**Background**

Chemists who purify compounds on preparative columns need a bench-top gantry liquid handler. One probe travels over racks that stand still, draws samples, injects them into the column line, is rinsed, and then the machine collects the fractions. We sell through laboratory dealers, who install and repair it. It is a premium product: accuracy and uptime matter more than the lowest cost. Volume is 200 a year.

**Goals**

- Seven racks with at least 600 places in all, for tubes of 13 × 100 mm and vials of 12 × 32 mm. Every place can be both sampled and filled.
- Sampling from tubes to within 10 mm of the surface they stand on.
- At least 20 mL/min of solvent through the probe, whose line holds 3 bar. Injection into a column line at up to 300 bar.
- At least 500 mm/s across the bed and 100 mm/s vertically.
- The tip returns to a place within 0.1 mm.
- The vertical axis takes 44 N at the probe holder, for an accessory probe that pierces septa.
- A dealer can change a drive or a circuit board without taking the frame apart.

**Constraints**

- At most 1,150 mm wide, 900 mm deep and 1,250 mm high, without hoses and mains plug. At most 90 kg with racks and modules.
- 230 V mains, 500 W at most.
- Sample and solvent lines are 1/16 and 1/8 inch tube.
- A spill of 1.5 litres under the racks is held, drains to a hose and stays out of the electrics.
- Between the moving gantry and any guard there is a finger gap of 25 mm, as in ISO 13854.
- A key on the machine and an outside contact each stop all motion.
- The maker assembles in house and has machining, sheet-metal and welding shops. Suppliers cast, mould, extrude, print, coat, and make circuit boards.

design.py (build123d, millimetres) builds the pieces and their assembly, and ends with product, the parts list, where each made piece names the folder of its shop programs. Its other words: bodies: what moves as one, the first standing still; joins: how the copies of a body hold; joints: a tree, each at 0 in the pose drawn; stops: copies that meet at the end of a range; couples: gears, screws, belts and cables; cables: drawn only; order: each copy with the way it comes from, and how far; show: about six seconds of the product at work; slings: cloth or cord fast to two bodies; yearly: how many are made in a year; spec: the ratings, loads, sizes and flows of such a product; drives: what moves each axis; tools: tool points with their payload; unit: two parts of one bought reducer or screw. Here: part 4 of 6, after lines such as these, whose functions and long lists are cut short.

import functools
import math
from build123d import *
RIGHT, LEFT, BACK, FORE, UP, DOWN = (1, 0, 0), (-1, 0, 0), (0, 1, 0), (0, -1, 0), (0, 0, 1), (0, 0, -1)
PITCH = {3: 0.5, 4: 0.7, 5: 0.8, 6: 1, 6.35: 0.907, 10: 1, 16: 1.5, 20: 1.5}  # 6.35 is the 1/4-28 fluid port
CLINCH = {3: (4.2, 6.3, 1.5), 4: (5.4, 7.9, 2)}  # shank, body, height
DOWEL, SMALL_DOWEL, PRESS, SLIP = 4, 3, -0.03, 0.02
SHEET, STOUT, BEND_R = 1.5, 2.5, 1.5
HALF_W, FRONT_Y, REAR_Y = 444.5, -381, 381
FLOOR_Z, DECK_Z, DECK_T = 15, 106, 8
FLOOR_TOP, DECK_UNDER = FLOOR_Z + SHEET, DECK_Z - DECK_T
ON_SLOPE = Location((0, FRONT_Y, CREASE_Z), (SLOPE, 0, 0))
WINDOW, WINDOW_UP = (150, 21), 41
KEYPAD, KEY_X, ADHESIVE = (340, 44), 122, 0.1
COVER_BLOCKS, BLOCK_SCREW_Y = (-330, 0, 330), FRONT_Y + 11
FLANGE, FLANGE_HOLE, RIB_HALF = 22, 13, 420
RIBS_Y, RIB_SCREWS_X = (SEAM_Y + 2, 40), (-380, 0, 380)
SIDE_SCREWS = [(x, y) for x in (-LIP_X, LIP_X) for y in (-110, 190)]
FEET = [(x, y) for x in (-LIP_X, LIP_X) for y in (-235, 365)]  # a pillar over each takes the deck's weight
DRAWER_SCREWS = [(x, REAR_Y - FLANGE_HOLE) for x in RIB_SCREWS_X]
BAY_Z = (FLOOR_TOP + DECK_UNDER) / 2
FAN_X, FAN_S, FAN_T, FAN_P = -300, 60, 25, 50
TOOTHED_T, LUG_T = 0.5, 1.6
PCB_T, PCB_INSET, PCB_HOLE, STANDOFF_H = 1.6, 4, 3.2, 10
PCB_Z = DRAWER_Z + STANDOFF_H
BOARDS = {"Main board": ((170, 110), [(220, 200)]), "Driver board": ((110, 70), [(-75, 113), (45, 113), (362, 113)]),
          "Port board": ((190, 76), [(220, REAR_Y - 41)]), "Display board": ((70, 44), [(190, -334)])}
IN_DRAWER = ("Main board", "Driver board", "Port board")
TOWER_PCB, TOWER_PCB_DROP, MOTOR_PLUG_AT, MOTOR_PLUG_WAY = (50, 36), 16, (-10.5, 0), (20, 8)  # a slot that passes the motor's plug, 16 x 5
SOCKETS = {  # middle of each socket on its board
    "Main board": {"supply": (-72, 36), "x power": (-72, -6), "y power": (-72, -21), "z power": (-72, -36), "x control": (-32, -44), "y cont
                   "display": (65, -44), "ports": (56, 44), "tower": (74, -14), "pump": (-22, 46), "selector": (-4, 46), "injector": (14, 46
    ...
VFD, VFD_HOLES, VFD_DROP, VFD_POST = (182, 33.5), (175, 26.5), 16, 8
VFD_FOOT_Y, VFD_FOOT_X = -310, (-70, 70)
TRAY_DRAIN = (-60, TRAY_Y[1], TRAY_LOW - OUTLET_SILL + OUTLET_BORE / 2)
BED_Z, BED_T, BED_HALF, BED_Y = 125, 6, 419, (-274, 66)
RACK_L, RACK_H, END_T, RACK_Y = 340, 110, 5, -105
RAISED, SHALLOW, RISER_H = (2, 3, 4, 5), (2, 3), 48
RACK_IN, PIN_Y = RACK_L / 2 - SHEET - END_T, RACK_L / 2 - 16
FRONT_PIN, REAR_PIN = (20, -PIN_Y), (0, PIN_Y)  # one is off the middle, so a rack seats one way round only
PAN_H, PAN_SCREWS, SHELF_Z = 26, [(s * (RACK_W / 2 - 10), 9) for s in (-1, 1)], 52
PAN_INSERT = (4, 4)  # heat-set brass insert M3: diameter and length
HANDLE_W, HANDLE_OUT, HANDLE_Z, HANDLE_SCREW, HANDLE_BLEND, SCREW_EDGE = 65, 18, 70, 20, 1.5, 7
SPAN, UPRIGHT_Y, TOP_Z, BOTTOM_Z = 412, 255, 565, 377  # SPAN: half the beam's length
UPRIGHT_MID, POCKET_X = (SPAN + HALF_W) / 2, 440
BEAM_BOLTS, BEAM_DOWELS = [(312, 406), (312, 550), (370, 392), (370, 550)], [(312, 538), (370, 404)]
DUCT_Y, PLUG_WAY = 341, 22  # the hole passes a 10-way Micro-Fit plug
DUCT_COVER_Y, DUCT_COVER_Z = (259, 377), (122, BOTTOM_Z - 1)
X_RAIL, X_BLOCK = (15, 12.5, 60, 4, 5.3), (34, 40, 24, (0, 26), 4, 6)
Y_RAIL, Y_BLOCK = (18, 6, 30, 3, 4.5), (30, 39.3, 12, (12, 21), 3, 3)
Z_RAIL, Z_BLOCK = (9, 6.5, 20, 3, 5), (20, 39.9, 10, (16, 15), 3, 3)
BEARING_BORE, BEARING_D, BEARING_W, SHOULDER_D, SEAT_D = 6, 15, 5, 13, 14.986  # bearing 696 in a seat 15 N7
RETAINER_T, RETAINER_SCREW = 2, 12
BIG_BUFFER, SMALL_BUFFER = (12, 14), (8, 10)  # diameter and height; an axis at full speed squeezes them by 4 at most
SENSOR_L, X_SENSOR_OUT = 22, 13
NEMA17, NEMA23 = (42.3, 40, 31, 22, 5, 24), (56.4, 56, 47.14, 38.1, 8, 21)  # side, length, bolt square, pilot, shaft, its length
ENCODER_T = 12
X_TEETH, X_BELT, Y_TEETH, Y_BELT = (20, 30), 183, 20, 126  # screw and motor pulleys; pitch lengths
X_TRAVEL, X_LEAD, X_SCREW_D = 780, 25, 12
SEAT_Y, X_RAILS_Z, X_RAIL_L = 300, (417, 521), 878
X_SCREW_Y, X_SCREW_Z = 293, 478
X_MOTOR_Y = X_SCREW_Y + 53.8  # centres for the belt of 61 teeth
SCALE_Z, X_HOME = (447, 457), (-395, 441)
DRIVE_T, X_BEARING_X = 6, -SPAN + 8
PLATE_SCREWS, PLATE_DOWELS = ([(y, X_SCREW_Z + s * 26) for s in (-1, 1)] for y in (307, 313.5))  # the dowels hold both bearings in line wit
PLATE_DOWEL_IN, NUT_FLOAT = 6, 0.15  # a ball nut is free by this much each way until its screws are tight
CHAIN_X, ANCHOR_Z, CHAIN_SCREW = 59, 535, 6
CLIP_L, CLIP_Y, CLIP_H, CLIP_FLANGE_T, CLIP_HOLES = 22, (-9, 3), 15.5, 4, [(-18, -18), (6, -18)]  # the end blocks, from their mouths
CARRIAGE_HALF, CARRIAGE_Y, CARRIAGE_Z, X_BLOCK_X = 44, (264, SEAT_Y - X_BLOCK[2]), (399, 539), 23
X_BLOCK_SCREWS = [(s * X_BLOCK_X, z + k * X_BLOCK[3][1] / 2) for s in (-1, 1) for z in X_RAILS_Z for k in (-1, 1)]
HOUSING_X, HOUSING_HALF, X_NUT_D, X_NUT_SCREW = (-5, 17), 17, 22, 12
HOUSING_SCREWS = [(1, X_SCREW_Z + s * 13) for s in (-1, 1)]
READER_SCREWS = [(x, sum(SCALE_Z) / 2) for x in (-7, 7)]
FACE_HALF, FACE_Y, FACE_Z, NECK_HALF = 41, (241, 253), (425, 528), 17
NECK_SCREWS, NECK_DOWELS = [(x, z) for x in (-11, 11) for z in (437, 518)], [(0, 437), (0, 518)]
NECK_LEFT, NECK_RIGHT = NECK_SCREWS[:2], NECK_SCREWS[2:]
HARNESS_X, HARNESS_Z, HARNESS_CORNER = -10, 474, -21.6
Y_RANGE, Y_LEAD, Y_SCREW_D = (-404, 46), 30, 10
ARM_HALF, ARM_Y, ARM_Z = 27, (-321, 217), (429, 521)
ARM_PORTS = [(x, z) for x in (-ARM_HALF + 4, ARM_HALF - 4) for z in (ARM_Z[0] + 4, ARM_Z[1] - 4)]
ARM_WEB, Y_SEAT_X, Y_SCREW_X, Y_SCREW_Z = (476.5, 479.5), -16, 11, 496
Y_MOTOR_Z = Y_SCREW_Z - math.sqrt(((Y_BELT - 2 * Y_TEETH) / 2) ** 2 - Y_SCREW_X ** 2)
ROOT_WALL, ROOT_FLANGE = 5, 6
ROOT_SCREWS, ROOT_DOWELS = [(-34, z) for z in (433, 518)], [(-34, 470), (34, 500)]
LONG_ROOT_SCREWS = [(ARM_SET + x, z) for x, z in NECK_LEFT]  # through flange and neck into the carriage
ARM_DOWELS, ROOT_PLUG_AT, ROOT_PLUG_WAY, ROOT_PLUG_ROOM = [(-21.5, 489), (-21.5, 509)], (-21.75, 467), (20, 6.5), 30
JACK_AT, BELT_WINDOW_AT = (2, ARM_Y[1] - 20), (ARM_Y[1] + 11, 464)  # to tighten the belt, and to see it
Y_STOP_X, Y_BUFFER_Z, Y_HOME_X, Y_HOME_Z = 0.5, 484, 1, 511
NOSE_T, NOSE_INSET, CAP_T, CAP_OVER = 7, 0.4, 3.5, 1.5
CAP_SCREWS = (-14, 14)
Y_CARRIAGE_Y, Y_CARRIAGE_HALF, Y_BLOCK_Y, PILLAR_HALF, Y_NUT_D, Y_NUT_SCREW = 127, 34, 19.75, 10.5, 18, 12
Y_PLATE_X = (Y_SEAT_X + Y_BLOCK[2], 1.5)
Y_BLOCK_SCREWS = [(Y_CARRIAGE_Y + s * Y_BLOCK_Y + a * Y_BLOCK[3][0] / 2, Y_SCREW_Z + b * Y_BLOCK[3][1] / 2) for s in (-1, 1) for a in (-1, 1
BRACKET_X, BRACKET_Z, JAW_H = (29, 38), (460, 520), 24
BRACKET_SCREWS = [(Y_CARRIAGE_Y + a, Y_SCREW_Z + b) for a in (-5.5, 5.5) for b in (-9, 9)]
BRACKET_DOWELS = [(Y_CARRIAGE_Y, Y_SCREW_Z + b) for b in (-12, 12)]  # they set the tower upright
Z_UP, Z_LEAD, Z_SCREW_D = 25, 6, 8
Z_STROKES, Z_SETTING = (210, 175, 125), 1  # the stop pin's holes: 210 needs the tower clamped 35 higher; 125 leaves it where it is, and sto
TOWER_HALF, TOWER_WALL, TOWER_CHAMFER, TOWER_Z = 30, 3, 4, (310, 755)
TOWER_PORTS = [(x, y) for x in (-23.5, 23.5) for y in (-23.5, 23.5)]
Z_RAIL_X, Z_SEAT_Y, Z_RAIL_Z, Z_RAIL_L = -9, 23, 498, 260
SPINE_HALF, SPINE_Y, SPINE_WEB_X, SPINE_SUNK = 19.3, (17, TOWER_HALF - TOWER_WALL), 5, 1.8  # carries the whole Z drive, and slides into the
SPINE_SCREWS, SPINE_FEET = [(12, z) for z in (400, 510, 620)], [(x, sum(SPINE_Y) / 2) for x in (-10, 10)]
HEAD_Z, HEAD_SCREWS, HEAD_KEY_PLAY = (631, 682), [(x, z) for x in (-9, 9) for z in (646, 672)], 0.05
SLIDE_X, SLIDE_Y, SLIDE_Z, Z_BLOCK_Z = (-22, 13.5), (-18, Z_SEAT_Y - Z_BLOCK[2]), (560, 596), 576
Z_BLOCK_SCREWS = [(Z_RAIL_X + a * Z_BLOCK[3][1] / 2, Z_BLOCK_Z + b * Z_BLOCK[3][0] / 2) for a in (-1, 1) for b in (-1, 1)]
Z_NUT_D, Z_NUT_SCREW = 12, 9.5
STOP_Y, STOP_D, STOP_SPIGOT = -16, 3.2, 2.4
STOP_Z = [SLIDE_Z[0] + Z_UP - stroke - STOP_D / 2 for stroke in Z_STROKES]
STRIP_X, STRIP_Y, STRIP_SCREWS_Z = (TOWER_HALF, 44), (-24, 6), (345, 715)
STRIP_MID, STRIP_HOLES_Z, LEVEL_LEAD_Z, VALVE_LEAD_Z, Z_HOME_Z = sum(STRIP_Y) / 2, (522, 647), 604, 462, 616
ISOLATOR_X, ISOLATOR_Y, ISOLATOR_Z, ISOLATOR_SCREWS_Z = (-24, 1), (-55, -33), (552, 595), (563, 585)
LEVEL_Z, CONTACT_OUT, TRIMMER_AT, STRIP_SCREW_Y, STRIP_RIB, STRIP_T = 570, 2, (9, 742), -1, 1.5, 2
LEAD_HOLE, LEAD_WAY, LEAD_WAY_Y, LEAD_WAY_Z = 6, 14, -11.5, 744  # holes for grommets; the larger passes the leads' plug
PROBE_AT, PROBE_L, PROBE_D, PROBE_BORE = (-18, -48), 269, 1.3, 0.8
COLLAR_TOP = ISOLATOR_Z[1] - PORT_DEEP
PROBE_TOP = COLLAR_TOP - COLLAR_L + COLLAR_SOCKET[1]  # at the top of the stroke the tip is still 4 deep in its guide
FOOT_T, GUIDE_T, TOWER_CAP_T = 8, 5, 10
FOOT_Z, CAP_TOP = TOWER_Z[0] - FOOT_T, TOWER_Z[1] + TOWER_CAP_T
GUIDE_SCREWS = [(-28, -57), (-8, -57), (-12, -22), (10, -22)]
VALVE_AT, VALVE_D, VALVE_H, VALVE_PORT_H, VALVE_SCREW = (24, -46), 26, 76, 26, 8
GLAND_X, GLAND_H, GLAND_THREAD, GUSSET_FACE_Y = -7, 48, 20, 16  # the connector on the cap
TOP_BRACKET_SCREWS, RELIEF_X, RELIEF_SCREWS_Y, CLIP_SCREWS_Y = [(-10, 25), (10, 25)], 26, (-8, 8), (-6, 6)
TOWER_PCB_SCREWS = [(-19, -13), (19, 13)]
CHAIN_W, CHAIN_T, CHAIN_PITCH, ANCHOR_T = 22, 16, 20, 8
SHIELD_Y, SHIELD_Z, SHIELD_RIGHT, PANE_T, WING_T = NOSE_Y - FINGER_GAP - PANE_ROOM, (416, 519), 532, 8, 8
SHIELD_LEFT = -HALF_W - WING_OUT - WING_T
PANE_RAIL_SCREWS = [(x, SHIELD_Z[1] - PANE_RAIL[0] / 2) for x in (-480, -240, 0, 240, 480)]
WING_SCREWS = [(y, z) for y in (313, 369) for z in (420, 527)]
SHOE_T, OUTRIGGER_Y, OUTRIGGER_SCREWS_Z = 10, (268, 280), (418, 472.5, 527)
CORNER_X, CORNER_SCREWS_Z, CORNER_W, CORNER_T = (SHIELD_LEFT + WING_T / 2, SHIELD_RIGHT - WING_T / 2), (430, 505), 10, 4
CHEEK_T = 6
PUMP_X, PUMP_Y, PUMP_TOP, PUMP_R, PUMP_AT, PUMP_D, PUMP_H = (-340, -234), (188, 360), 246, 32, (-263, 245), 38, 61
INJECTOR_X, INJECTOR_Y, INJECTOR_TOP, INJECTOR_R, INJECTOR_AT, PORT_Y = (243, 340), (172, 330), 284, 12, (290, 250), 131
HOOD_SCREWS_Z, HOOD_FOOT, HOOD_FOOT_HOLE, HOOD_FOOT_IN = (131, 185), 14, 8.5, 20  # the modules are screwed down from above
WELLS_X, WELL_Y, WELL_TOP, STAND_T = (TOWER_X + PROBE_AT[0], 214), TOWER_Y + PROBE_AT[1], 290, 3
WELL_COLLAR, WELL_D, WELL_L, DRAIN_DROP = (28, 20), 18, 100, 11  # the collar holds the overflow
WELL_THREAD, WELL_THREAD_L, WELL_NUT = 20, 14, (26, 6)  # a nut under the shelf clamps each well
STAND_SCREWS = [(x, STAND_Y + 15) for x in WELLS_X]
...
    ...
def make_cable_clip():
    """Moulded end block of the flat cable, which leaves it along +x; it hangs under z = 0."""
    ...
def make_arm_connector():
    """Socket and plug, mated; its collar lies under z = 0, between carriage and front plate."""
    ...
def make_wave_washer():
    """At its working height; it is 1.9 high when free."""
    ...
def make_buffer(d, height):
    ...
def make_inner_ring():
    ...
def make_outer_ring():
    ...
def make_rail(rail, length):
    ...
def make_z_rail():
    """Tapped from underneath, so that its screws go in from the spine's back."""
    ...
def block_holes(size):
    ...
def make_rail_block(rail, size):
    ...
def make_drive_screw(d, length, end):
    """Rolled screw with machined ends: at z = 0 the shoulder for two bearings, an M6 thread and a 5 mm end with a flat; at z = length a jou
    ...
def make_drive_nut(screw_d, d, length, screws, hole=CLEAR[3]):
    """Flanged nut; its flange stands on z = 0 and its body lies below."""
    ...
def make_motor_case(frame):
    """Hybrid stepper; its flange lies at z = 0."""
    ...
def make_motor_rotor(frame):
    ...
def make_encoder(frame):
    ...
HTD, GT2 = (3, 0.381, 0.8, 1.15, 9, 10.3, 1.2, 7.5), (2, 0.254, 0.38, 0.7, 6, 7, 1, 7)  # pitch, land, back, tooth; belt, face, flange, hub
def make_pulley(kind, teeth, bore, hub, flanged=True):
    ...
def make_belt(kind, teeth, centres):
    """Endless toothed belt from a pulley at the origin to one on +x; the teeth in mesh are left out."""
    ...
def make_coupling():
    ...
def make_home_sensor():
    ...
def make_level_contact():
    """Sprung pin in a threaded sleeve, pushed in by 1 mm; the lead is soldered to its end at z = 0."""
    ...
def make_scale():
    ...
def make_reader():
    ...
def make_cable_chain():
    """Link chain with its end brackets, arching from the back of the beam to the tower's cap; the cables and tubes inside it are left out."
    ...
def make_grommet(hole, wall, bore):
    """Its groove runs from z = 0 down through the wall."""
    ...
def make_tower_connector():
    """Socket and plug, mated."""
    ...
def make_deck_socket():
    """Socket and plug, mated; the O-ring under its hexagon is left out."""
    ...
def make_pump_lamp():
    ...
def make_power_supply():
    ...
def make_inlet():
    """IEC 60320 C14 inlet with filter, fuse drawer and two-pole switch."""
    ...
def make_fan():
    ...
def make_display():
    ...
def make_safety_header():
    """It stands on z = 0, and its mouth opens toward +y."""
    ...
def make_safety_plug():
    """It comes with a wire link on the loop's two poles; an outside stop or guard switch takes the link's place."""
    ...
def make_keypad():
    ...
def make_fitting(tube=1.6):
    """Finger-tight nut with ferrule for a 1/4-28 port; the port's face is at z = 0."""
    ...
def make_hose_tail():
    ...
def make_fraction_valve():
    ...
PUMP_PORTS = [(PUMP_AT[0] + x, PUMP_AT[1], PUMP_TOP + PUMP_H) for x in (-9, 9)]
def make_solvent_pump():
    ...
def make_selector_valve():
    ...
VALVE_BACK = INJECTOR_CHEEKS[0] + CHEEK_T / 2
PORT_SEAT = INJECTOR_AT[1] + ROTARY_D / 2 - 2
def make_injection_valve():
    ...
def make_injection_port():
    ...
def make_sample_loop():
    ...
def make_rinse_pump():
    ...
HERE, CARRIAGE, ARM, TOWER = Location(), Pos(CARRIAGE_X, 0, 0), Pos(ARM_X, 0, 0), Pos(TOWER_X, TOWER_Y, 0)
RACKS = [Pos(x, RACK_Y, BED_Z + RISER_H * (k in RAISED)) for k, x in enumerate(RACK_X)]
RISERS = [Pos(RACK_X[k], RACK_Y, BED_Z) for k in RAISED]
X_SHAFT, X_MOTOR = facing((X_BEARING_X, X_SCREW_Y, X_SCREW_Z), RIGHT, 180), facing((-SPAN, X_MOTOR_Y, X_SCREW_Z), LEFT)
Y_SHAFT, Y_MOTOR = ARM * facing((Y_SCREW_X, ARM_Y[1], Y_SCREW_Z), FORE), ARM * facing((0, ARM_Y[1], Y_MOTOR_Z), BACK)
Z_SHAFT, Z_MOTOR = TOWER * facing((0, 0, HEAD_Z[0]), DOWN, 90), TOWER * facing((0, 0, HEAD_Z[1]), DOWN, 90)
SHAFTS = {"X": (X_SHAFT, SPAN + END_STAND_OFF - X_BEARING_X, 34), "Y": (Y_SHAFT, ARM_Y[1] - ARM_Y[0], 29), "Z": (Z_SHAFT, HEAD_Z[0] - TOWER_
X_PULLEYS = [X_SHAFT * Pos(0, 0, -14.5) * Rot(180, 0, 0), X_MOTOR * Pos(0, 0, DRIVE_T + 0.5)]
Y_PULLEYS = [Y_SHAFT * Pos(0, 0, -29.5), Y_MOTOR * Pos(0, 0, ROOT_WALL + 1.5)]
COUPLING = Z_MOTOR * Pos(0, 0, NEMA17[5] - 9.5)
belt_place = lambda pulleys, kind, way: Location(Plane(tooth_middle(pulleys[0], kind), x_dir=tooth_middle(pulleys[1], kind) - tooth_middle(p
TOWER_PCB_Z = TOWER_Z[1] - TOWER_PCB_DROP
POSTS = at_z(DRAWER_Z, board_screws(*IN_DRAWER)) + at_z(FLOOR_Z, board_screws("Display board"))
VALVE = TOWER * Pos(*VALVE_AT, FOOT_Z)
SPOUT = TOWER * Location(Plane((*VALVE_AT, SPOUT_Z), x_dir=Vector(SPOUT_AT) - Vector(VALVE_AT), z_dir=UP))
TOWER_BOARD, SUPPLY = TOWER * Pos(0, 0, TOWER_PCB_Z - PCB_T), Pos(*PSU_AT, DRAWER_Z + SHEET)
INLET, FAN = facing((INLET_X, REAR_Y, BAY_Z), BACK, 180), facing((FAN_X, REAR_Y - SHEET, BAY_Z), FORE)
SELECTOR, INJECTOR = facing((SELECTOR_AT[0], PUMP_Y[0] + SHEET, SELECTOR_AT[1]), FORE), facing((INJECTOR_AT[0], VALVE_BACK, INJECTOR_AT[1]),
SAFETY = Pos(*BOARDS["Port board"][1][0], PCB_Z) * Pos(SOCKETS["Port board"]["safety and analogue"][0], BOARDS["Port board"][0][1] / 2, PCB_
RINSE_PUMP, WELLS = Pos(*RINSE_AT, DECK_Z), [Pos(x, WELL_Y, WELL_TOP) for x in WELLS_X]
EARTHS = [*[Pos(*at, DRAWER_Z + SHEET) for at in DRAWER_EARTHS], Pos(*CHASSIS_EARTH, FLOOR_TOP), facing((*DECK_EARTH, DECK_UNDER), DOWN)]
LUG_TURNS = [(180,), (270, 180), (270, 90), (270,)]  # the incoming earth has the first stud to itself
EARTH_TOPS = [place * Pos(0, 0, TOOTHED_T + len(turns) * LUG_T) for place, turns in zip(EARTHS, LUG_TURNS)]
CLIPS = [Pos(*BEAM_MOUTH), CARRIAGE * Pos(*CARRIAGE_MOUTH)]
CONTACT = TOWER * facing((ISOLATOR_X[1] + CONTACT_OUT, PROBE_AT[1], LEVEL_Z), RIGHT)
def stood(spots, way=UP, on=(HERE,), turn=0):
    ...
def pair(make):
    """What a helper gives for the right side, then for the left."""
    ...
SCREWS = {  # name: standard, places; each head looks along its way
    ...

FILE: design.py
    "X retainer screw": ("ISO7380 M3x8", stood(at_x(X_BEARING_X + RETAINER_T, X_RETAINER_SCREWS), RIGHT)),
    "X pulley screw": ("ISO4026 M3x4", [p * facing((r + 4, 0, HTD[7] / 2), RIGHT) for p, r in zip(X_PULLEYS, (2, 3.5))]),
    "X block screw": ("ISO4762 M4x12", stood(at_y(CARRIAGE_Y[0] + 4.5, X_BLOCK_SCREWS), FORE, CARRIAGE)),
    "Nut housing screw": ("ISO4762 M4x16", stood(at_y(CARRIAGE_Y[0] + 4.5, HOUSING_SCREWS), FORE, CARRIAGE)),
    "Reader screw": ("ISO4762 M3x12", stood(at_y(CARRIAGE_Y[0] + 4.5, READER_SCREWS), FORE, CARRIAGE)),
    "Cable clip screw": ("ISO7380 M3x10", stood(at_z(-CLIP_FLANGE_T, CLIP_HOLES), DOWN, CLIPS)),
    "X nut screw": ("ISO4762 M3x10", stood(at_x(HOUSING_X[1] + 4, X_NUT_SCREWS), RIGHT, CARRIAGE)),
    "Neck screw": ("ISO4762 M5x25", stood(at_y(FACE_Y[0] + 8, NECK_RIGHT), FORE, CARRIAGE)),
    "Root screw": ("ISO4762 M5x16", stood(at_y(FACE_Y[0] - ROOT_FLANGE, ROOT_SCREWS), FORE, ARM)),
    "Long root screw": ("ISO4762 M5x40", stood(at_y(FACE_Y[0] - ROOT_FLANGE, LONG_ROOT_SCREWS), FORE, ARM)),
    "Arm screw": ("ISO4762 M4x30", stood(at_y(FACE_Y[0] - 4.5, ARM_PORTS), BACK, ARM)),
    "Nose screw": ("ISO4762 M4x16", stood(at_y(ARM_Y[0] - NOSE_T, ARM_PORTS), FORE, ARM)),
    "Nose cap screw": ("ISO7380 M3x8", stood([(x, ARM_Y[0] - NOSE_T / 2, ARM_Z[0] - CAP_OVER) for x in CAP_SCREWS], DOWN, ARM)),
    "Y rail screw": ("ISO4762 M3x6", stood(at_x(Y_SEAT_X + Y_RAIL[1] - Y_RAIL[4], Y_RAIL_SCREWS), RIGHT, ARM)),
    "Y motor screw": ("ISO4762 M3x8", stood(at_y(ARM_Y[1] + ROOT_WALL, Y_MOTOR_SCREWS), BACK, ARM)),
    "Belt jack screw": ("ISO4026 M3x4", stood(at_z(Y_MOTOR_Z + NEMA17[0] / 2 + 4, [JACK_AT]), UP, ARM)),
    "Y retainer screw": ("ISO7380 M3x8", stood(at_y(ARM_Y[1] - RETAINER_T, Y_RETAINER_SCREWS), FORE, ARM)),
    "Y pulley screw": ("ISO4026 M3x4", [p * facing((6, 0, GT2[7] / 2), RIGHT) for p in Y_PULLEYS]),
    "Y block screw": ("ISO7380 M3x8", stood(at_x(Y_PLATE_X[1], Y_BLOCK_SCREWS), RIGHT, ARM)),
    "Y nut screw": ("ISO4762 M3x10", stood(at_y(Y_CARRIAGE_Y - PILLAR_HALF - 4, Y_NUT_SCREWS), FORE, ARM)),
    "Bracket screw": ("ISO4762 M4x12", stood(at_x(BRACKET_X[1] - 4.5, BRACKET_SCREWS), RIGHT, ARM)),
    "Clamp screw": ("ISO4762 M4x20", stood([(JAW_X, JAW_FACE, Y_SCREW_Z)], FORE, ARM)),
    "Z rail screw": ("ISO7380 M3x6", stood(at_y(SPINE_Y[1] - SPINE_SUNK, Z_RAIL_SCREWS), BACK, TOWER)),
    "Spine screw": ("ISO7380 M4x12", stood(at_y(TOWER_HALF, SPINE_SCREWS), BACK, TOWER)),
    "Spine foot screw": ("ISO4762 M4x12", stood(at_z(FOOT_Z + 4.5, SPINE_FEET), DOWN, TOWER)),
    "Height stop screw": ("ISO4762 M4x6", stood(RIB_TAPS[-1:], LEFT, TOWER)),
    "Z motor screw": ("ISO4762 M3x20", stood(at_z(HEAD_Z[0] + 35, Z_MOTOR_SCREWS), DOWN, TOWER)),
    "Z retainer screw": ("ISO7380 M3x8", stood(at_z(HEAD_Z[0] - RETAINER_T, Z_RETAINER_SCREWS), DOWN, TOWER)),
    "Coupling screw": ("ISO4026 M3x4", stood([(6, 0, 4), (6, 0, 16)], RIGHT, COUPLING)),
    "Z block screw": ("ISO4762 M3x6", stood(at_y(SLIDE_Y[1] - 3.5, Z_BLOCK_SCREWS), FORE, TOWER)),
    "Z nut screw": ("ISO4762 M3x40", stood(at_z(SLIDE_Z[0], Z_NUT_SCREWS), DOWN, TOWER)),
    "Drive head screw": ("ISO7380 M3x8", stood(at_y(SPINE_Y[1] - SPINE_SUNK, HEAD_SCREWS), BACK, TOWER)),
    "Foot screw": ("ISO10642 M4x16", stood(at_z(FOOT_Z, TOWER_PORTS), DOWN, TOWER)),
    "Guide screw": ("ISO10642 M3x10", stood(at_z(FOOT_Z - GUIDE_T, GUIDE_SCREWS), DOWN, TOWER)),
    "Valve screw": ("ISO10642 M3x10", stood(at_z(FOOT_Z - GUIDE_T, VALVE_SCREWS), DOWN, TOWER)),
    "Isolator screw": ("ISO4762 M3x40", stood(at_y(ISOLATOR_Y[0] + 3, ISOLATOR_SCREWS), FORE, TOWER)),
    "Strip screw": ("ISO7380 M3x20", stood([(STRIP_X[1], STRIP_SCREW_Y, z) for z in STRIP_SCREWS_Z], RIGHT, TOWER)),
    "Tower cap screw": ("ISO10642 M4x20", stood(at_z(CAP_TOP, TOWER_PORTS), UP, TOWER)),
    "Tower board screw": ("ISO7380 M3x25", stood(at_z(TOWER_PCB_Z - PCB_T, TOWER_PCB_SCREWS), DOWN, TOWER)),
    "Top bracket screw": ("ISO7380 M3x8", stood(at_z(CAP_TOP + STOUT, TOP_BRACKET_SCREWS), UP, TOWER)),
    "Relief screw": ("ISO7380 M3x35", stood([(RELIEF_X, y, CAP_TOP + 26) for y in RELIEF_SCREWS_Y], UP, TOWER)),
    "Clip screw": ("ISO7380 M3x8", stood([(-TOWER_HALF - STOUT, y, CAP_TOP - TOWER_CAP_T / 2) for y in CLIP_SCREWS_Y], LEFT, TOWER)),
    "Anchor screw": ("ISO4762 M4x12", stood(at_y(REAR_Y + ANCHOR_T - 4, ANCHOR_SCREWS), BACK)),
    "Chain rear screw": ("ISO7380 M4x8", stood(at_y(REAR_Y + ANCHOR_T + 2, CHAIN_REAR_SCREWS), BACK)),
    "Chain top screw": ("ISO7380 M4x8", stood(at_y(GUSSET_FACE_Y - 2, CHAIN_TOP_SCREWS), FORE, TOWER)),
    "Left wing screw": ("ISO4762 M4x80", stood(at_x(SHIELD_LEFT, WING_SCREWS), LEFT)),
    "Shoe screw": ("ISO4762 M4x12", stood(at_x(HALF_W + SHOE_T - 5, WING_SCREWS), RIGHT)),
    "Outrigger screw": ("ISO10642 M4x20", stood(at_x(HALF_W, OUTRIGGER_SCREWS), LEFT)),
    "Right wing screw": ("ISO7380 M4x16", stood(at_x(SHIELD_RIGHT, OUTRIGGER_SCREWS), RIGHT)),
    "Corner screw": ("ISO10642 M3x25", stood([(x, SHIELD_Y - PANE_T - CORNER_T, z) for x in CORNER_X for z in CORNER_SCREWS_Z], FORE)),
    "Pane rail screw": ("ISO7380 M3x16", stood(at_y(SHIELD_Y, PANE_RAIL_SCREWS), BACK)),
    "Module screw": ("ISO7380 M4x8", stood(at_z(DECK_Z + SHEET, PUMP_FEET + INJECTOR_FEET))),
    "Pump hood screw": ("ISO7380 M3x8", [p for y, way in zip(PUMP_Y, (FORE, BACK)) for p in stood([(x, y, z) for x in PUMP_CHEEKS for z in HOOD_SCREWS_Z], way)]),
    "Injector hood screw": ("ISO7380 M3x8", [p for x, way in zip(INJECTOR_X, (LEFT, RIGHT)) for p in stood([(x, y, z) for y in INJECTOR_CHEEKS for z in HOOD_SCREWS_Z], way)]),
    "Pump screw": ("ISO7380 M3x6", stood(at_z(PUMP_TOP, PUMP_SCREWS))),
    "Selector screw": ("ISO7380 M4x8", stood(at_y(PUMP_Y[0], SELECTOR_SCREWS), FORE)),
    "Injector screw": ("ISO7380 M4x12", stood(at_y(VALVE_BACK - CHEEK_T, INJECTOR_SCREWS), FORE)),
    "Stand screw": ("ISO7380 M4x10", stood(at_z(DECK_Z + STAND_T, STAND_SCREWS))),
    "Rinse pump screw": ("ISO4762 M4x10", stood(at_z(DECK_Z + 3, RINSE_SCREWS))),
}
RIB_NUT_SPOTS = [(x, FLANGE_HOLE) for x in RIB_SCREWS_X]
RIBS = [Pos(0, y, 0) for y in RIBS_Y]
PLACES = {
    **{name: places for name, (_, places) in SCREWS.items()},
    "Cross rib": RIBS,
    "Rib nut": [p for c in RIBS for p in stood(at_z(FLOOR_TOP + SHEET, RIB_NUT_SPOTS), UP, c) + stood(at_z(DECK_UNDER - SHEET, RIB_NUT_SPOTS), DOWN, c)],
    "Lip nut": stood(at_z(DECK_UNDER - SHEET, SIDE_SCREWS), DOWN),
    "Drawer nut": stood(at_z(DECK_UNDER - SHEET, DRAWER_SCREWS), DOWN),

    "Foot pillar": stood(at_z(FLOOR_TOP, FEET)),
    "Foot": stood(at_z(FLOOR_Z, FEET)),
    "Inlet nut": stood(at_y(REAR_Y - SHEET, INLET_SCREWS), FORE),
    "Fan nut": stood(at_y(REAR_Y - SHEET - FAN_T, square(FAN_X, BAY_Z, FAN_P)), FORE),
    "Board standoff": stood(POSTS),
    **{name: stood(at_z(PCB_Z if name in IN_DRAWER else FLOOR_Z + STANDOFF_H, spots)) for name, (_, spots) in BOARDS.items()},
    "Display standoff": stood(at_z(0, square(0, 0, *VFD_HOLES)), UP, VFD_PLATE),
    "Display bracket nut": stood([(x, VFD_FOOT_Y, FLOOR_TOP + SHEET) for x in VFD_FOOT_X]),
    "Cover block": [Pos(x, 0, 0) for x in COVER_BLOCKS],
    "Deck socket": stood(at_z(DECK_Z, DECK_SOCKETS)),
    "Locator pin": stood(at_z(BED_Z, RACK_PINS)),
    "Riser": RISERS,
    "Riser pin": stood(at_z(RISER_H, [FRONT_PIN, REAR_PIN]), UP, RISERS),
    "Rack pan": RACKS,
    "Rack mat": [rack * Pos(0, 0, SHELF_Z * (k in SHALLOW)) for k, rack in enumerate(RACKS)],
    "Rack shelf": [rack for k, rack in enumerate(RACKS) if k not in SHALLOW],
    "Vial shelf": [RACKS[k] for k in SHALLOW],
    "Pan insert": [p for rack in RACKS for p in stood(at_y(-RACK_IN - END_T, PAN_SCREWS), FORE, rack) + stood(at_y(RACK_IN + END_T, PAN_SCREWS), BACK, rack)],
    "Shelf nut": stood(at_y(SHELF_Y[1] - SHEET, HANDLE_SCREWS), FORE, RACKS),
    "Rack end": [rack * Pos(0, -RACK_IN, 0) for rack in RACKS],
    "Rack back": [rack * Rot(0, 0, 180) * Pos(0, -RACK_IN, 0) for rack in RACKS],
    "Rack handle": [rack * Pos(0, -RACK_IN - END_T, HANDLE_Z) for rack in RACKS],
    "Tube deck": [rack for k, rack in enumerate(RACKS) if k not in SHALLOW],
    "Vial deck": [RACKS[k] for k in SHALLOW],
    "Upright dowel": stood(at_z(DECK_UNDER, UPRIGHT_PINS)),
    "Beam dowel": pair(lambda s, way: stood(at_x(-s * (SPAN + 8), BEAM_DOWELS), way)),
    "Duct cover": [Pos(s * SPAN, sum(DUCT_COVER_Y) / 2, sum(DUCT_COVER_Z) / 2) * Rot(0, 0, 90 - 90 * s) for s in (1, -1)],
    "X rail": stood([(0, SEAT_Y, z) for z in X_RAILS_Z], FORE),
    "X block": stood([(x, SEAT_Y, z) for z in X_RAILS_Z for x in both(X_BLOCK_X)], FORE, CARRIAGE),
    "X buffer": pair(lambda s, way: stood([(-s * POCKET_X, sum(CARRIAGE_Y) / 2, X_SCREW_Z)], way)),
    "Plate dowel": pair(lambda s, way: stood(at_x(s * (SPAN - PLATE_DOWEL_IN), PLATE_DOWELS), way)),
    "Nose dowel": stood(at_y(ARM_Y[0] - NOSE_T, ARM_DOWELS), BACK, ARM),
    "Neck dowel": stood(at_y(CARRIAGE_Y[0] + 8, NECK_DOWELS), FORE, CARRIAGE),
    "Root dowel": stood(at_y(FACE_Y[0] + 10, ROOT_DOWELS), FORE, ARM),
    "Arm dowel": stood(at_y(ARM_Y[1] + 8, ARM_DOWELS), FORE, ARM),
    "Bracket dowel": stood(at_x(BRACKET_X[0] - 6, BRACKET_DOWELS), RIGHT, ARM),
    "Chain nut": stood(at_y(GUSSET_FACE_Y + STOUT, CHAIN_TOP_SCREWS), BACK, TOWER),
    "Y block": stood([(Y_SEAT_X, Y_CARRIAGE_Y + y, Y_SCREW_Z) for y in both(Y_BLOCK_Y)], RIGHT, ARM),
    "Y buffer": [ARM * facing((Y_STOP_X, y, Y_BUFFER_Z), way) for y, way in zip(ARM_Y, (BACK, FORE))],
    **{f"{axis} {ring} ring": [place * Pos(0, 0, z) for z in (-2 * BEARING_W, -BEARING_W, length)] for axis, (place, length, _) in SHAFTS.items() for ring in ("inner", "outer")},
    "Wave washer": [place * Pos(0, 0, length + BEARING_W) for place, length, _ in SHAFTS.values()],
    "Lock nut": [place * Pos(0, 0, -2 * BEARING_W - 3) for place, _, _ in SHAFTS.values()],
    "Bearing retainer": [place * Rot(0, 0, 90) for place, _, _ in SHAFTS.values()],
    "Home sensor": [facing((X_HOME[0], SEAT_Y - X_SENSOR_OUT, X_HOME[1]), FORE), ARM * facing((Y_HOME_X, ARM_Y[1] - 4, Y_HOME_Z), FORE), TOWER * facing((SLIDE_X[1] + 2, STRIP_MID, Z_HOME_Z), LEFT)],
    "Sensor nut": [facing((X_HOME[0], SEAT_Y, X_HOME[1]), FORE), ARM * facing((Y_HOME_X, ARM_Y[1], Y_HOME_Z), FORE), TOWER * facing((TOWER_HALF, STRIP_MID, Z_HOME_Z), RIGHT)],
    "Earth stud": stood([(0, 0, -SHEET)], UP, EARTHS[:3]),
    "Earth washer": EARTHS,
    "Earth lug": [place * Pos(0, 0, TOOTHED_T + k * LUG_T) * Rot(0, 0, turn) for place, turns in zip(EARTHS, LUG_TURNS) for k, turn in enumerate(turns)],
    "Earth nut": EARTH_TOPS[:3],
    "Cable clip": CLIPS,
    "Lead grommet": stood([(STRIP_X[1], STRIP_MID, z) for z in (VALVE_LEAD_Z, LEVEL_LEAD_Z)], RIGHT, TOWER),
    "Strip spacer": stood([(TOWER_HALF, STRIP_SCREW_Y, z) for z in STRIP_SCREWS_Z], RIGHT, TOWER),
    "Small motor": [Y_MOTOR, Z_MOTOR],
    "Small rotor": [Y_MOTOR, Z_MOTOR],
    "Small encoder": [Y_MOTOR, Z_MOTOR],
    "Tower board spacer": stood(at_z(TOWER_PCB_Z, TOWER_PCB_SCREWS), UP, TOWER),
    "Valve fitting": stood([(-VALVE_D / 2, 0, VALVE_PORT_H)], LEFT, VALVE),
    "Waste fitting": stood([(VALVE_D / 2, 0, VALVE_PORT_H)], RIGHT, VALVE),
    "Corner strip": [Pos(x, SHIELD_Y - PANE_T, 0) for x in CORNER_X],
    "Pump cheek": [Pos(x, 0, 0) for x in PUMP_CHEEKS],
    "Solvent fitting": stood(PUMP_PORTS[:1]),
    "Pump fitting": stood(PUMP_PORTS[1:]),
    "Rinse well": WELLS,
    "Well nut": stood([(0, 0, -WELL_COLLAR[1] - STAND_T)], DOWN, WELLS),
    "Drain barb": stood([DRAIN_AT], BACK, WELLS),
    "Tray outlet": stood([TRAY_DRAIN], BACK),
    "Pump lamp": LAMPS,
}


def each(name, piece):
    return [place * piece for place in PLACES[name]]


def screws(name):
    return each(name, make_screw(SCREWS[name][0]))


if __name__ == "__main__":
    assembly = Compound(children=[
        HERE * make_chassis(),  # Chassis-1
        HERE * make_deck(),  # Deck-1
        HERE * make_front_cover(),  # Front cover-1
        HERE * make_display_bracket(),  # Display bracket-1
        HERE * make_tray(),  # Tray-1
        HERE * make_locator_plate(),  # Locator plate-1
        HERE * make_right_upright(),  # Right upright-1
        HERE * make_left_upright(),  # Left upright-1
        HERE * make_x_beam(),  # X beam-1
        HERE * make_top_cover(),  # Top cover-1
        HERE * make_lower_cover(),  # Lower cover-1
        HERE * make_x_drive_plate(),  # X drive plate-1
        HERE * make_x_end_plate(),  # X end plate-1
        HERE * make_chain_anchor(),  # Chain anchor-1
        HERE * make_shield_pane(),  # Shield pane-1
        HERE * make_pane_rail(),  # Pane rail-1
        HERE * make_left_wing(),  # Left wing-1
        HERE * make_wing_spacer(),  # Wing spacer-1
        HERE * make_right_wing(),  # Right wing-1
        HERE * make_shield_shoe(),  # Shield shoe-1
        HERE * make_shield_outrigger(),  # Shield outrigger-1
        HERE * make_pump_hood(),  # Pump hood-1
        HERE * make_injector_hood(),  # Injector hood-1
        HERE * make_rinse_stand(),  # Rinse stand-1
        HERE * make_electronics_drawer(),  # Electronics drawer-1
        ON_SLOPE * Pos(0, WINDOW_UP, 0) * make_display_window(),  # Display window-1
        ON_SLOPE * Pos(0, WINDOW_UP, ADHESIVE) * make_keypad(),  # Keypad-1
        Pos(0, INJECTOR_CHEEKS[0], 0) * make_injector_face(),  # Injector face-1
        Pos(0, INJECTOR_CHEEKS[1], 0) * make_injector_back(),  # Injector back-1
        *each("Cross rib", make_cross_rib()),  # Cross rib
        *each("Cover block", make_cover_block()),  # Cover block
        *each("Riser", make_riser()),  # Riser
        *each("Rack pan", make_rack_pan()),  # Rack pan
        *each("Rack mat", make_rack_mat()),  # Rack mat
        *each("Rack shelf", make_rack_shelf()),  # Rack shelf
        *each("Vial shelf", make_vial_shelf()),  # Vial shelf
        *each("Rack end", make_rack_end()),  # Rack end
        *each("Rack back", make_rack_back()),  # Rack back
        *each("Rack handle", make_rack_handle()),  # Rack handle
        *each("Tube deck", make_tube_deck()),  # Tube deck
        *each("Vial deck", make_vial_deck()),  # Vial deck
        *each("Duct cover", make_duct_cover()),  # Duct cover
        *each("Bearing retainer", make_bearing_retainer()),  # Bearing retainer
        *each("Corner strip", make_corner_strip()),  # Corner strip
        *each("Pump cheek", make_pump_cheek()),  # Pump cheek
        *each("Rinse well", make_rinse_well()),  # Rinse well
        *each("Main board", make_main_board()),  # Main board
        *each("Driver board", make_driver_board()),  # Driver board
        *each("Port board", make_port_board()),  # Port board
        *each("Display board", make_display_board()),  # Display board
        CARRIAGE * make_x_carriage(),  # X carriage-1
        CARRIAGE * make_x_nut_housing(),  # X nut housing-1
        ARM * make_x_front_plate(),  # X front plate-1
        ARM * make_arm_root(),  # Arm root-1
        ARM * make_y_arm(),  # Y arm-1
        ARM * make_nose_plate(),  # Nose plate-1
        ARM * make_nose_cap(),  # Nose cap-1
        ARM * make_y_carriage(),  # Y carriage-1
        ARM * make_tower_bracket(),  # Tower bracket-1
        ARM * make_clamp_jaw(),  # Clamp jaw-1
        CARRIAGE * make_reader(),  # Reader-1
        TOWER * make_tower_housing(),  # Tower housing-1
        TOWER * make_z_spine(),  # Z spine-1
        TOWER * make_routing_strip(),  # Routing strip-1
        TOWER * make_tower_foot(),  # Tower foot-1
        TOWER * make_guide_foot(),  # Guide foot-1
        TOWER * make_z_drive_head(),  # Z drive head-1
        TOWER * make_z_slide(),  # Z slide-1
        TOWER * make_mounting_block(),  # Mounting block-1
        TOWER * make_isolator(),  # Isolator-1
        TOWER * make_tower_cap(),  # Tower cap-1
        TOWER * make_top_bracket(),  # Top bracket-1
        TOWER * make_strain_relief(),  # Strain relief-1
        TOWER * make_tube_clip(),  # Tube clip-1
        TOWER * facing((TOWER_HALF, STOP_Y, STOP_Z[Z_SETTING]), LEFT) * make_stop_pin(),  # Stop pin-1
        TOWER * Pos(*PROBE_AT, FOOT_Z) * make_guide_insert(),  # Guide insert-1
        SPOUT * make_spout(),  # Spout-1
        TOWER * Pos(*PROBE_AT, ISOLATOR_Z[0]) * make_probe_holder(),  # Probe holder-1
        TOWER * Pos(*PROBE_AT, PROBE_TOP) * make_probe(),  # Probe-1
        TOWER * Pos(*PROBE_AT, COLLAR_TOP) * make_probe_collar(),  # Probe collar-1
        TOWER_BOARD * make_tower_board(),  # Tower board-1
        SUPPLY * make_power_supply(),  # Power supply-1
        INLET * make_inlet(),  # Inlet-1
        FAN * make_fan(),  # Fan-1
        VFD_PLATE * Pos(0, 0, VFD_POST) * make_display(),  # Display-1
        SAFETY * make_safety_header(),  # Safety header-1
        SAFETY * make_safety_plug(),  # Safety plug-1
        *each("Earth stud", make_pin(4, 10)),  # Earth stud
        *each("Earth washer", make_ring(4.3, 8, TOOTHED_T)),  # Earth washer
        *each("Earth lug", make_earth_lug()),  # Earth lug
        *each("Earth nut", make_hex_nut(4, 7, 3.2)),  # Earth nut
        *each("Lead grommet", make_grommet(LEAD_HOLE, STRIP_T, 3.6)),  # Lead grommet
        *each("Cable clip", make_cable_clip()),  # Cable clip
        *each("Deck socket", make_deck_socket()),  # Deck socket
        *each("Pump lamp", make_pump_lamp()),  # Pump lamp
        CARRIAGE * facing((HARNESS_X, CARRIAGE_Y[0], HARNESS_Z), FORE) * make_arm_connector(),  # Arm connector-1
        TOWER * facing((TOWER_HALF, LEAD_WAY_Y, LEAD_WAY_Z), RIGHT) * make_grommet(LEAD_WAY, TOWER_WALL, 12),  # Tower grommet-1
        facing((CHAIN_X, REAR_Y, ANCHOR_Z - 45), BACK) * make_grommet(PLUG_WAY, 3.5, 16),  # Beam grommet-1
        *each("Rib nut", make_clinch_nut(4)),  # Rib nut
        *each("Lip nut", make_clinch_nut(4)),  # Lip nut
        *each("Drawer nut", make_clinch_nut(4)),  # Drawer nut
        *each("Pan insert", make_insert(3, *PAN_INSERT)),  # Pan insert
        *each("Well nut", make_hex_nut(WELL_THREAD, *WELL_NUT)),  # Well nut
        *each("Shelf nut", make_clinch_nut(3)),  # Shelf nut
        *each("Inlet nut", make_clinch_nut(3)),  # Inlet nut
        *each("Display bracket nut", make_clinch_nut(3)),  # Display bracket nut
        *each("Chain nut", make_clinch_nut(4)),  # Chain nut
        *each("Foot", make_foot()),  # Foot
        *each("Foot pillar", make_foot_pillar()),  # Foot pillar
        *each("Fan nut", make_hex_nut(4, 7, 3.2)),  # Fan nut
        *each("Lock nut", make_hex_nut(6, 10, 3)),  # Lock nut
        *each("Sensor nut", make_hex_nut(5, 8, 2.7)),  # Sensor nut
        *each("Board standoff", make_ring(3, CLINCH[3][0], STANDOFF_H)),  # Board standoff
        *each("Display standoff", make_ring(3, CLINCH[3][0], VFD_POST)),  # Display standoff
        *each("Strip spacer", make_ring(3.2, 6, STRIP_X[1] - STRIP_X[0] - STRIP_T)),  # Strip spacer
        *each("Tower board spacer", make_ring(3.2, 6, TOWER_PCB_DROP)),  # Tower board spacer
        *each("Locator pin", make_locating_pin()),  # Locator pin
        *each("Riser pin", make_locating_pin()),  # Riser pin
        *each("Upright dowel", make_pin(DOWEL, 16)),  # Upright dowel
        *each("Neck dowel", make_pin(DOWEL, 16)),  # Neck dowel
        *each("Root dowel", make_pin(DOWEL, 16)),  # Root dowel
        *each("Beam dowel", make_pin(DOWEL, 16)),  # Beam dowel
        *each("Arm dowel", make_pin(DOWEL, 16)),  # Arm dowel
        *each("Nose dowel", make_pin(DOWEL, 16)),  # Nose dowel
        *each("Plate dowel", make_pin(SMALL_DOWEL, 10)),  # Plate dowel
        *each("Bracket dowel", make_pin(SMALL_DOWEL, 10)),  # Bracket dowel
        *each("X rail", make_rail(X_RAIL, X_RAIL_L)),  # X rail
        *each("X block", make_rail_block(X_RAIL, X_BLOCK)),  # X block
        ARM * facing((Y_SEAT_X, sum(ARM_Y) / 2, Y_SCREW_Z), RIGHT) * make_rail(Y_RAIL, Y_RAIL_L),  # Y rail-1
        *each("Y block", make_rail_block(Y_RAIL, Y_BLOCK)),  # Y block
        TOWER * facing((Z_RAIL_X, Z_SEAT_Y, Z_RAIL_Z), FORE, 90) * make_z_rail(),  # Z rail-1
        TOWER * facing((Z_RAIL_X, Z_SEAT_Y, Z_BLOCK_Z), FORE, 90) * make_rail_block(Z_RAIL, Z_BLOCK),  # Z block-1
        X_SHAFT * make_drive_screw(X_SCREW_D, *SHAFTS["X"][1:]),  # X ball screw-1
        CARRIAGE * facing((HOUSING_X[1], X_SCREW_Y, X_SCREW_Z), RIGHT) * make_drive_nut(X_SCREW_D, X_NUT_D, HOUSING_X[1] - HOUSING_X[0], square(0, 0, 2 * X_NUT_SCREW)),  # X ball nut-1
        Y_SHAFT * make_drive_screw(Y_SCREW_D, *SHAFTS["Y"][1:]),  # Y ball screw-1
        ARM * facing((Y_SCREW_X, Y_CARRIAGE_Y - PILLAR_HALF, Y_SCREW_Z), FORE) * make_drive_nut(Y_SCREW_D, Y_NUT_D, 2 * PILLAR_HALF, [(0, y) for y in both(Y_NUT_SCREW)]),  # Y ball nut-1
        Z_SHAFT * make_drive_screw(Z_SCREW_D, *SHAFTS["Z"][1:]),  # Z lead screw-1
        TOWER * facing((0, 0, SLIDE_Z[1]), UP, 90) * make_drive_nut(Z_SCREW_D, Z_NUT_D, 24, [(0, y) for y in both(Z_NUT_SCREW)], 3),  # Z lead nut-1
        *each("X inner ring", make_inner_ring()),  # X inner ring
        *each("X outer ring", make_outer_ring()),  # X outer ring
        *each("Y inner ring", make_inner_ring()),  # Y inner ring
        *each("Y outer ring", make_outer_ring()),  # Y outer ring
        *each("Z inner ring", make_inner_ring()),  # Z inner ring
        *each("Z outer ring", make_outer_ring()),  # Z outer ring
        *each("Wave washer", make_wave_washer()),  # Wave washer
        X_MOTOR * make_motor_case(NEMA23),  # X motor-1
        X_MOTOR * make_motor_rotor(NEMA23),  # X rotor-1
        X_MOTOR * make_encoder(NEMA23),  # X encoder-1
        *each("Small motor", make_motor_case(NEMA17)),  # Small motor
        *each("Small rotor", make_motor_rotor(NEMA17)),  # Small rotor
        *each("Small encoder", make_encoder(NEMA17)),  # Small encoder
        X_PULLEYS[0] * make_pulley(HTD, X_TEETH[0], 5, 14),  # X screw pulley-1
        X_PULLEYS[1] * make_pulley(HTD, X_TEETH[1], NEMA23[4], 20, flanged=False),  # X motor pulley-1
        belt_place(X_PULLEYS, HTD, LEFT) * make_belt(HTD, X_TEETH, X_MOTOR_Y - X_SCREW_Y),  # X belt-1
        Y_PULLEYS[0] * make_pulley(GT2, Y_TEETH, 5, 16),  # Y screw pulley-1
        Y_PULLEYS[1] * make_pulley(GT2, Y_TEETH, 5, 16, flanged=False),  # Y motor pulley-1
        belt_place(Y_PULLEYS, GT2, BACK) * make_belt(GT2, (Y_TEETH, Y_TEETH), Y_BELT / 2 - Y_TEETH),  # Y belt-1
        COUPLING * make_coupling(),  # Coupling-1
        *each("Home sensor", make_home_sensor()),  # Home sensor
        *each("X buffer", make_buffer(*BIG_BUFFER)),  # X buffer
        *each("Y buffer", make_buffer(*SMALL_BUFFER)),  # Y buffer

        TOWER * facing((0, -14.5, HEAD_Z[0]), DOWN) * make_buffer(*SMALL_BUFFER),  # Z buffer-1
        HERE * make_scale(),  # Scale-1
        HERE * make_cable_chain(),  # Cable chain-1
        HERE * make_solvent_pump(),  # Solvent pump-1
        HERE * make_sample_loop(),  # Sample loop-1
        TOWER * Pos(GLAND_X, 0, CAP_TOP) * make_tower_connector(),  # Tower connector-1
        VALVE * make_fraction_valve(),  # Fraction valve-1
        *each("Valve fitting", make_fitting()),  # Valve fitting
        *each("Waste fitting", make_fitting(WIDE_TUBE)),  # Waste fitting
        *each("Solvent fitting", make_fitting(WIDE_TUBE)),  # Solvent fitting
        *each("Pump fitting", make_fitting()),  # Pump fitting
        TOWER * Pos(*PROBE_AT, ISOLATOR_Z[1]) * make_fitting(),  # Probe fitting-1
        CONTACT * make_level_contact(),  # Level contact-1
        *each("Drain barb", make_hose_tail()),  # Drain barb
        *each("Tray outlet", make_hose_tail()),  # Tray outlet
        SELECTOR * make_selector_valve(),  # Selector valve-1
        INJECTOR * make_injection_valve(),  # Injection valve-1
        Pos(INJECTOR_AT[0], PORT_Y, PORT_SEAT) * make_injection_port(),  # Injection port-1
        RINSE_PUMP * make_rinse_pump(),  # Rinse pump-1
        *screws("Supply screw"),  # Supply screw
        *screws("Board screw"),  # Board screw
        *screws("Earth screw"),  # Earth screw
        *screws("Rib screw"),  # Rib screw
        *screws("Inlet screw"),  # Inlet screw
        *screws("Fan screw"),  # Fan screw
        *screws("Display screw"),  # Display screw
        *screws("Display bracket screw"),  # Display bracket screw
        *screws("Front cover screw"),  # Front cover screw
        *screws("Deck screw"),  # Deck screw
        *screws("Drawer screw"),  # Drawer screw
        *screws("Rim screw"),  # Rim screw
        *screws("Bed screw"),  # Bed screw
        *screws("Riser screw"),  # Riser screw
        *screws("Pan screw"),  # Pan screw
        *screws("Rear rack screw"),  # Rear rack screw
        *screws("Handle screw"),  # Handle screw
        *screws("Upright screw"),  # Upright screw
        *screws("Beam screw"),  # Beam screw
        *screws("Duct screw"),  # Duct screw
        *screws("Beam cover screw"),  # Beam cover screw
        *screws("X rail screw"),  # X rail screw
        *screws("Drive plate screw"),  # Drive plate screw
        *screws("End plate screw"),  # End plate screw
        *screws("X motor screw"),  # X motor screw
        *screws("X retainer screw"),  # X retainer screw
        *screws("X pulley screw"),  # X pulley screw
        *screws("X block screw"),  # X block screw
        *screws("Nut housing screw"),  # Nut housing screw
        *screws("Reader screw"),  # Reader screw
        *screws("Cable clip screw"),  # Cable clip screw
        *screws("X nut screw"),  # X nut screw
        *screws("Neck screw"),  # Neck screw
        *screws("Root screw"),  # Root screw
        *screws("Long root screw"),  # Long root screw
        *screws("Arm screw"),  # Arm screw
        *screws("Nose screw"),  # Nose screw
        *screws("Nose cap screw"),  # Nose cap screw
        *screws("Y rail screw"),  # Y rail screw
        *screws("Y motor screw"),  # Y motor screw
        *screws("Belt jack screw"),  # Belt jack screw
        *screws("Y retainer screw"),  # Y retainer screw
        *screws("Y pulley screw"),  # Y pulley screw
        *screws("Y block screw"),  # Y block screw
        *screws("Y nut screw"),  # Y nut screw
        *screws("Bracket screw"),  # Bracket screw
        *screws("Clamp screw"),  # Clamp screw
        *screws("Z rail screw"),  # Z rail screw
        *screws("Spine screw"),  # Spine screw
        *screws("Spine foot screw"),  # Spine foot screw
        *screws("Height stop screw"),  # Height stop screw
        *screws("Z motor screw"),  # Z motor screw
        *screws("Z retainer screw"),  # Z retainer screw
        *screws("Coupling screw"),  # Coupling screw
        *screws("Z block screw"),  # Z block screw
        *screws("Z nut screw"),  # Z nut screw
        *screws("Drive head screw"),  # Drive head screw
        *screws("Foot screw"),  # Foot screw
        *screws("Guide screw"),  # Guide screw
        *screws("Valve screw"),  # Valve screw
        *screws("Isolator screw"),  # Isolator screw
        *screws("Strip screw"),  # Strip screw
        *screws("Tower cap screw"),  # Tower cap screw
        *screws("Tower board screw"),  # Tower board screw
        *screws("Top bracket screw"),  # Top bracket screw
        *screws("Relief screw"),  # Relief screw
        *screws("Clip screw"),  # Clip screw
        *screws("Anchor screw"),  # Anchor screw
        *screws("Chain rear screw"),  # Chain rear screw
        *screws("Chain top screw"),  # Chain top screw
        *screws("Left wing screw"),  # Left wing screw
        *screws("Shoe screw"),  # Shoe screw
        *screws("Outrigger screw"),  # Outrigger screw
        *screws("Right wing screw"),  # Right wing screw
        *screws("Corner screw"),  # Corner screw
        *screws("Pane rail screw"),  # Pane rail screw
        *screws("Module screw"),  # Module screw
        *screws("Pump hood screw"),  # Pump hood screw
        *screws("Injector hood screw"),  # Injector hood screw
        *screws("Pump screw"),  # Pump screw
        *screws("Selector screw"),  # Selector screw
        *screws("Injector screw"),  # Injector screw
        *screws("Stand screw"),  # Stand screw
        *screws("Rinse pump screw"),  # Rinse pump screw
    ])


# ---- The product

def copies(*names):
    return [f"{name}-{k + 1}" for name in names for k in range(len(PLACES.get(name, [HERE])))]


def made(material, finish, *names):
    return {name: {"folder": name.lower().replace(" ", "_"), "material": material, "finish": finish} for name in names}


def bought(what, material, finish, grams, threads=(), **more):
    return {"bought": what, "material": material, "finish": finish, "grams": grams, **({"threads": list(threads)} if threads else {}), **more}


def thread(d, start, way, length, male=False):
    return {"male": male, "d": d, "pitch": PITCH[d], "from": list(start), "to": [a + b * length for a, b in zip(start, way)]}


def threads(d, spots, way, length):
    return [thread(d, p, way, length) for p in spots]


def block_threads(size):
    return threads(size[4], at_z(size[2], block_holes(size)), DOWN, size[5])


def pulley_thread(kind, bore, hub):
    return [thread(3, (bore / 2, 0, kind[7] / 2), RIGHT, (hub - bore) / 2)]


def put(names, way=UP, travel=150, **more):
    return {"put": copies(names) if isinstance(names, str) else names, "from": list(way), "travel": travel, **more}


def route(names, *moves):
    return {"put": copies(names) if isinstance(names, str) else names, "path": [list(m) for m in moves]}


def drive_in(*names, only=None, travel=60):
    """Steps that put these screws or nuts in, each along its own axis."""
    steps = []
    for name in names:
        ways = {}
        for k, place in enumerate(PLACES[name]):
            if only is None or k in only:
                ways.setdefault(tuple(round(v, 4) for v in place.z_axis.direction), []).append(f"{name}-{k + 1}")
        steps += [put(group, way, travel) for way, group in ways.items()]
    return steps


def group(name, *steps):
    return {"group": name, "steps": [s for step in steps for s in (step if isinstance(step, list) else [step])]}


def bearings(axis, numbers, way):
    return [put([f"{axis} inner ring-{k}", f"{axis} outer ring-{k}"], way, 60) for k in numbers]


def of_rack(k, for_tubes, for_vials):
    return f"{for_vials}-{SHALLOW.index(k) + 1}" if k in SHALLOW else f"{for_tubes}-{k + 1 - sum(j < k for j in SHALLOW)}"


def rack_steps(k):
    n, two, four = k + 1, range(2 * k, 2 * k + 2), range(4 * k, 4 * k + 4)
    mat = [put([f"Rack mat-{n}"])]
    shelf = group(f"shelf {n}", put([of_rack(k, "Rack shelf", "Vial shelf")]), drive_in("Shelf nut", only=two), mat * (k in SHALLOW))
    pan = put([f"Rack pan-{n}"], DOWN) if k in SHALLOW else [group(f"pan {n}", put([f"Rack pan-{n}"]), mat), put([f"@pan {n}"], DOWN)]
    return [group(f"rack {n}", shelf, put([f"Rack end-{n}"]), drive_in("Pan insert", only=four[:2]), put([f"Rack handle-{n}"], FORE), put([f"@shelf {n}"], BACK), drive_in("Handle screw", only=two),
                  put([of_rack(k, "Tube deck", "Vial deck")], BACK, 400),
                  group(f"back {n}", put([f"Rack back-{n}"]), drive_in("Pan insert", only=four[2:])), put([f"@back {n}"], BACK), drive_in("Rear rack screw", only=two),
                  pan, drive_in("Pan screw", only=four)),
            route([f"@rack {n}"], (0, 0, 8), (0, -500, 0))]


def riser_steps(k):
    n = k + 1
    return [group(f"riser {n}", put([f"Riser-{n}"]), drive_in("Riser pin", only=(2 * k, 2 * k + 1))), route([f"@riser {n}"], (0, 0, 8), (0, -500, 0))]


def rib_steps(k):
    return [put([f"Cross rib-{k + 1}"]), *drive_in("Rib nut", only=range(6 * k, 6 * k + 6), travel=20)]


def earth_steps(k):
    """Toothed washer and lugs on bare metal, under a nut on a stud or, on the deck, under a screw."""
    way, first = EARTHS[k].z_axis.direction, sum(map(len, LUG_TURNS[:k]))
    stack = [put([f"Earth washer-{k + 1}"], way, 20), *[put([f"Earth lug-{first + j + 1}"], way, 20) for j in range(len(LUG_TURNS[k]))]]
    return [put([f"Earth stud-{k + 1}"], DOWN), *stack, put([f"Earth nut-{k + 1}"], UP, 20)] if k < len(PLACES["Earth stud"]) else [*stack, *drive_in("Earth screw")]


def cable(d, finish, *legs):
    """Each leg: a body, then points on it; a cable passes each point in the mean direction of the runs before and after it."""
    points = [(leg[0], Vector(p)) for leg in legs for p in leg[1:]]
    ahead = lambda k: (points[min(k + 1, len(points) - 1)][1] - points[k][1]).normalized() if k + 1 < len(points) else Vector()
    behind = lambda k: (points[k][1] - points[k - 1][1]).normalized() if k else Vector()
    return {"d": d, "finish": finish, "through": [[body, [round(v, 1) for v in p], [round(v, 2) for v in (ahead(k) + behind(k)).normalized()]] for k, (body, p) in enumerate(points)]}


def laid(d, finish, *corners):
    """A fixed cable in straight runs, rounded at its corners."""
    corners = [Vector(p) for p in corners]
    ways = [(b - a).normalized() for a, b in zip(corners, corners[1:])]
    points = [(corners[0], ways[0])]
    for k, corner in enumerate(corners[1:-1]):
        run = min(4 * d + 8, 0.48 * (corner - corners[k]).length, 0.48 * (corners[k + 2] - corner).length)
        points += [(corner - ways[k] * run, ways[k]), (corner + ways[k + 1] * run, ways[k + 1])]
    return {"d": d, "finish": finish, "through": [["frame", [round(v, 1) for v in p], [round(v, 2) for v in way]] for p, way in (*points, (corners[-1], ways[-1]))]}


def joined(first, *rest):
    """One cable from runs that follow each other."""
    return {**first, "through": first["through"] + [point for run in rest for point in run["through"][1:]]}


def on(base, *points):
    return [tuple((base * Pos(*p)).position) for p in points]


def plug(name, socket, copy=0, high=40):
    """The last two points of a cable that drops into a socket of a board in the base."""
    x, y = SOCKETS[name][socket]
    return on(PLACES[name][copy], (x, y, PCB_T + high), (x, y, PCB_T + 6))


def motor_plug(place, frame, lead=22, aside=0):
    return on(place, (aside, 10.5, -frame[1] - ENCODER_T - lead), (aside, 10.5, -frame[1] - ENCODER_T))


def climb(side, offset, top=410):
    """From the base through the deck and an upright into the beam: its box, or lower down its trough."""
    x, y = side * UPRIGHT_MID, DUCT_Y + offset
    return [(x, y - 90, 66), (x, y, 66), (x, y, 140), (x, y, top), (x - side * 70, y, top)]


AL, AL_SHEET, AL_PROFILE, STEEL, STAINLESS = "aluminium 6061-T6", "aluminium 5052-H32", "aluminium 6063-T6", "steel DC01", "stainless steel 304"
WHITE, GREY, ANODISED = "#f1f0ea paint", "#b4b7b4 paint", "anodised aluminium"
X_SCREW = "ball screw 12 x 25 with flanged nut and wipers, ends machined, 863 long"
Y_SCREW = "ball screw 10 x 30 with flanged nut and wipers, ends machined, 572 long"
Z_SCREW = "lead screw 8 x 6 with anti-backlash polymer nut (M3 inserts in its flange), ends machined, 352 long"
BIG_MOTOR = "NEMA 23 stepper motor 56 x 56, 1.2 N m, 2.8 A, flange tapped M4, with RS-422 encoder 4000 counts"
SMALL_MOTOR = "NEMA 17 stepper motor 42 x 40, 0.42 N m, 1.7 A, with RS-422 encoder 4000 counts"
LOCK_THREAD = [thread(6, (0, 0, -9.5), DOWN, 3.8, male=True)]

PIECES = {
    **made(STEEL, WHITE, "Chassis"),
    **made("galvanised steel DX51D", "zinc steel", "Cross rib", "Display bracket", "Electronics drawer"),
    **made(AL, WHITE, "Deck", "Left wing", "Right wing", "Shield outrigger", "Tower cap"),
    **made("ABS", "#f1f0ea plastic", "Front cover", "Cover block"),
    **made("acrylic", "#14149a plastic", "Display window"),
    **made(STAINLESS, "stainless steel", "Bearing retainer", "Rinse stand"),
    **made("foam", "light grey plastic", "Rack mat"),  # closed-cell polyethylene
    **made(AL, "#aaa89c anodised aluminium", "Tray"),
    **made("PP", "#dedcdc plastic", "Rack end", "Rack back"),
    **made("PP", "#f6f6f4 plastic", "Rack handle", "Rinse well"),
    **made(AL_SHEET, "aluminium", "Rack pan", "Rack shelf", "Vial shelf", "Tube deck", "Vial deck"),
    **made(AL_SHEET, "#a4a6a8 anodised aluminium", "Riser"),
    **made(AL, "#c4c7c6 paint", "Right upright", "Left upright"),
    **made(AL_SHEET, GREY, "Duct cover"),
    **made(AL_PROFILE, ANODISED, "X beam", "Y arm", "Tower housing", "Routing strip"),
    **made(AL_PROFILE, WHITE, "Top cover"),
    **made(AL_PROFILE, "#b9b9b2 paint", "Lower cover"),
    **made(AL, ANODISED, "Locator plate", "X drive plate", "X end plate", "Chain anchor", "X carriage", "X nut housing", "X front plate", "Arm root", "Nose plate", "Y carriage",
           "Tower bracket", "Clamp jaw", "Tower foot", "Guide foot", "Z spine", "Z drive head", "Mounting block"),
    **made(AL, "black anodised aluminium", "Z slide"),
    **made(AL, "#141a2c anodised aluminium", "Corner strip", "Pane rail", "Shield shoe"),
    **made("PC", "clear", "Shield pane", "Wing spacer"),
    **made("acetal (POM)", "#8d919c plastic", "Nose cap"),
    **made("acetal (POM)", "white plastic", "Isolator"),
    **made("acetal (POM)", "black plastic", "Strain relief"),
    **made("PTFE", "white plastic", "Guide insert"),  # PEEK in the original
    **made("stainless steel 316", "stainless steel", "Probe", "Probe collar", "Probe holder", "Spout"),
    **made("stainless steel 303", "stainless steel", "Stop pin"),
    **made(AL_SHEET, WHITE, "Top bracket", "Tube clip"),
    **made(AL_SHEET, "#a3a5b3 paint", "Pump hood"),
    **made(AL, "#7c7d86 paint", "Pump cheek"),
    **made(AL_SHEET, "#585c66 paint", "Injector hood"),
    **made(AL, "#585c66 paint", "Injector face", "Injector back"),
    **made("FR4", "green", *BOARDS, "Tower board"),
    **{name: {"bought": standard + " A2" * standard.startswith(("ISO4762", "ISO7380", "ISO10642"))} for name, (standard, _) in SCREWS.items()},
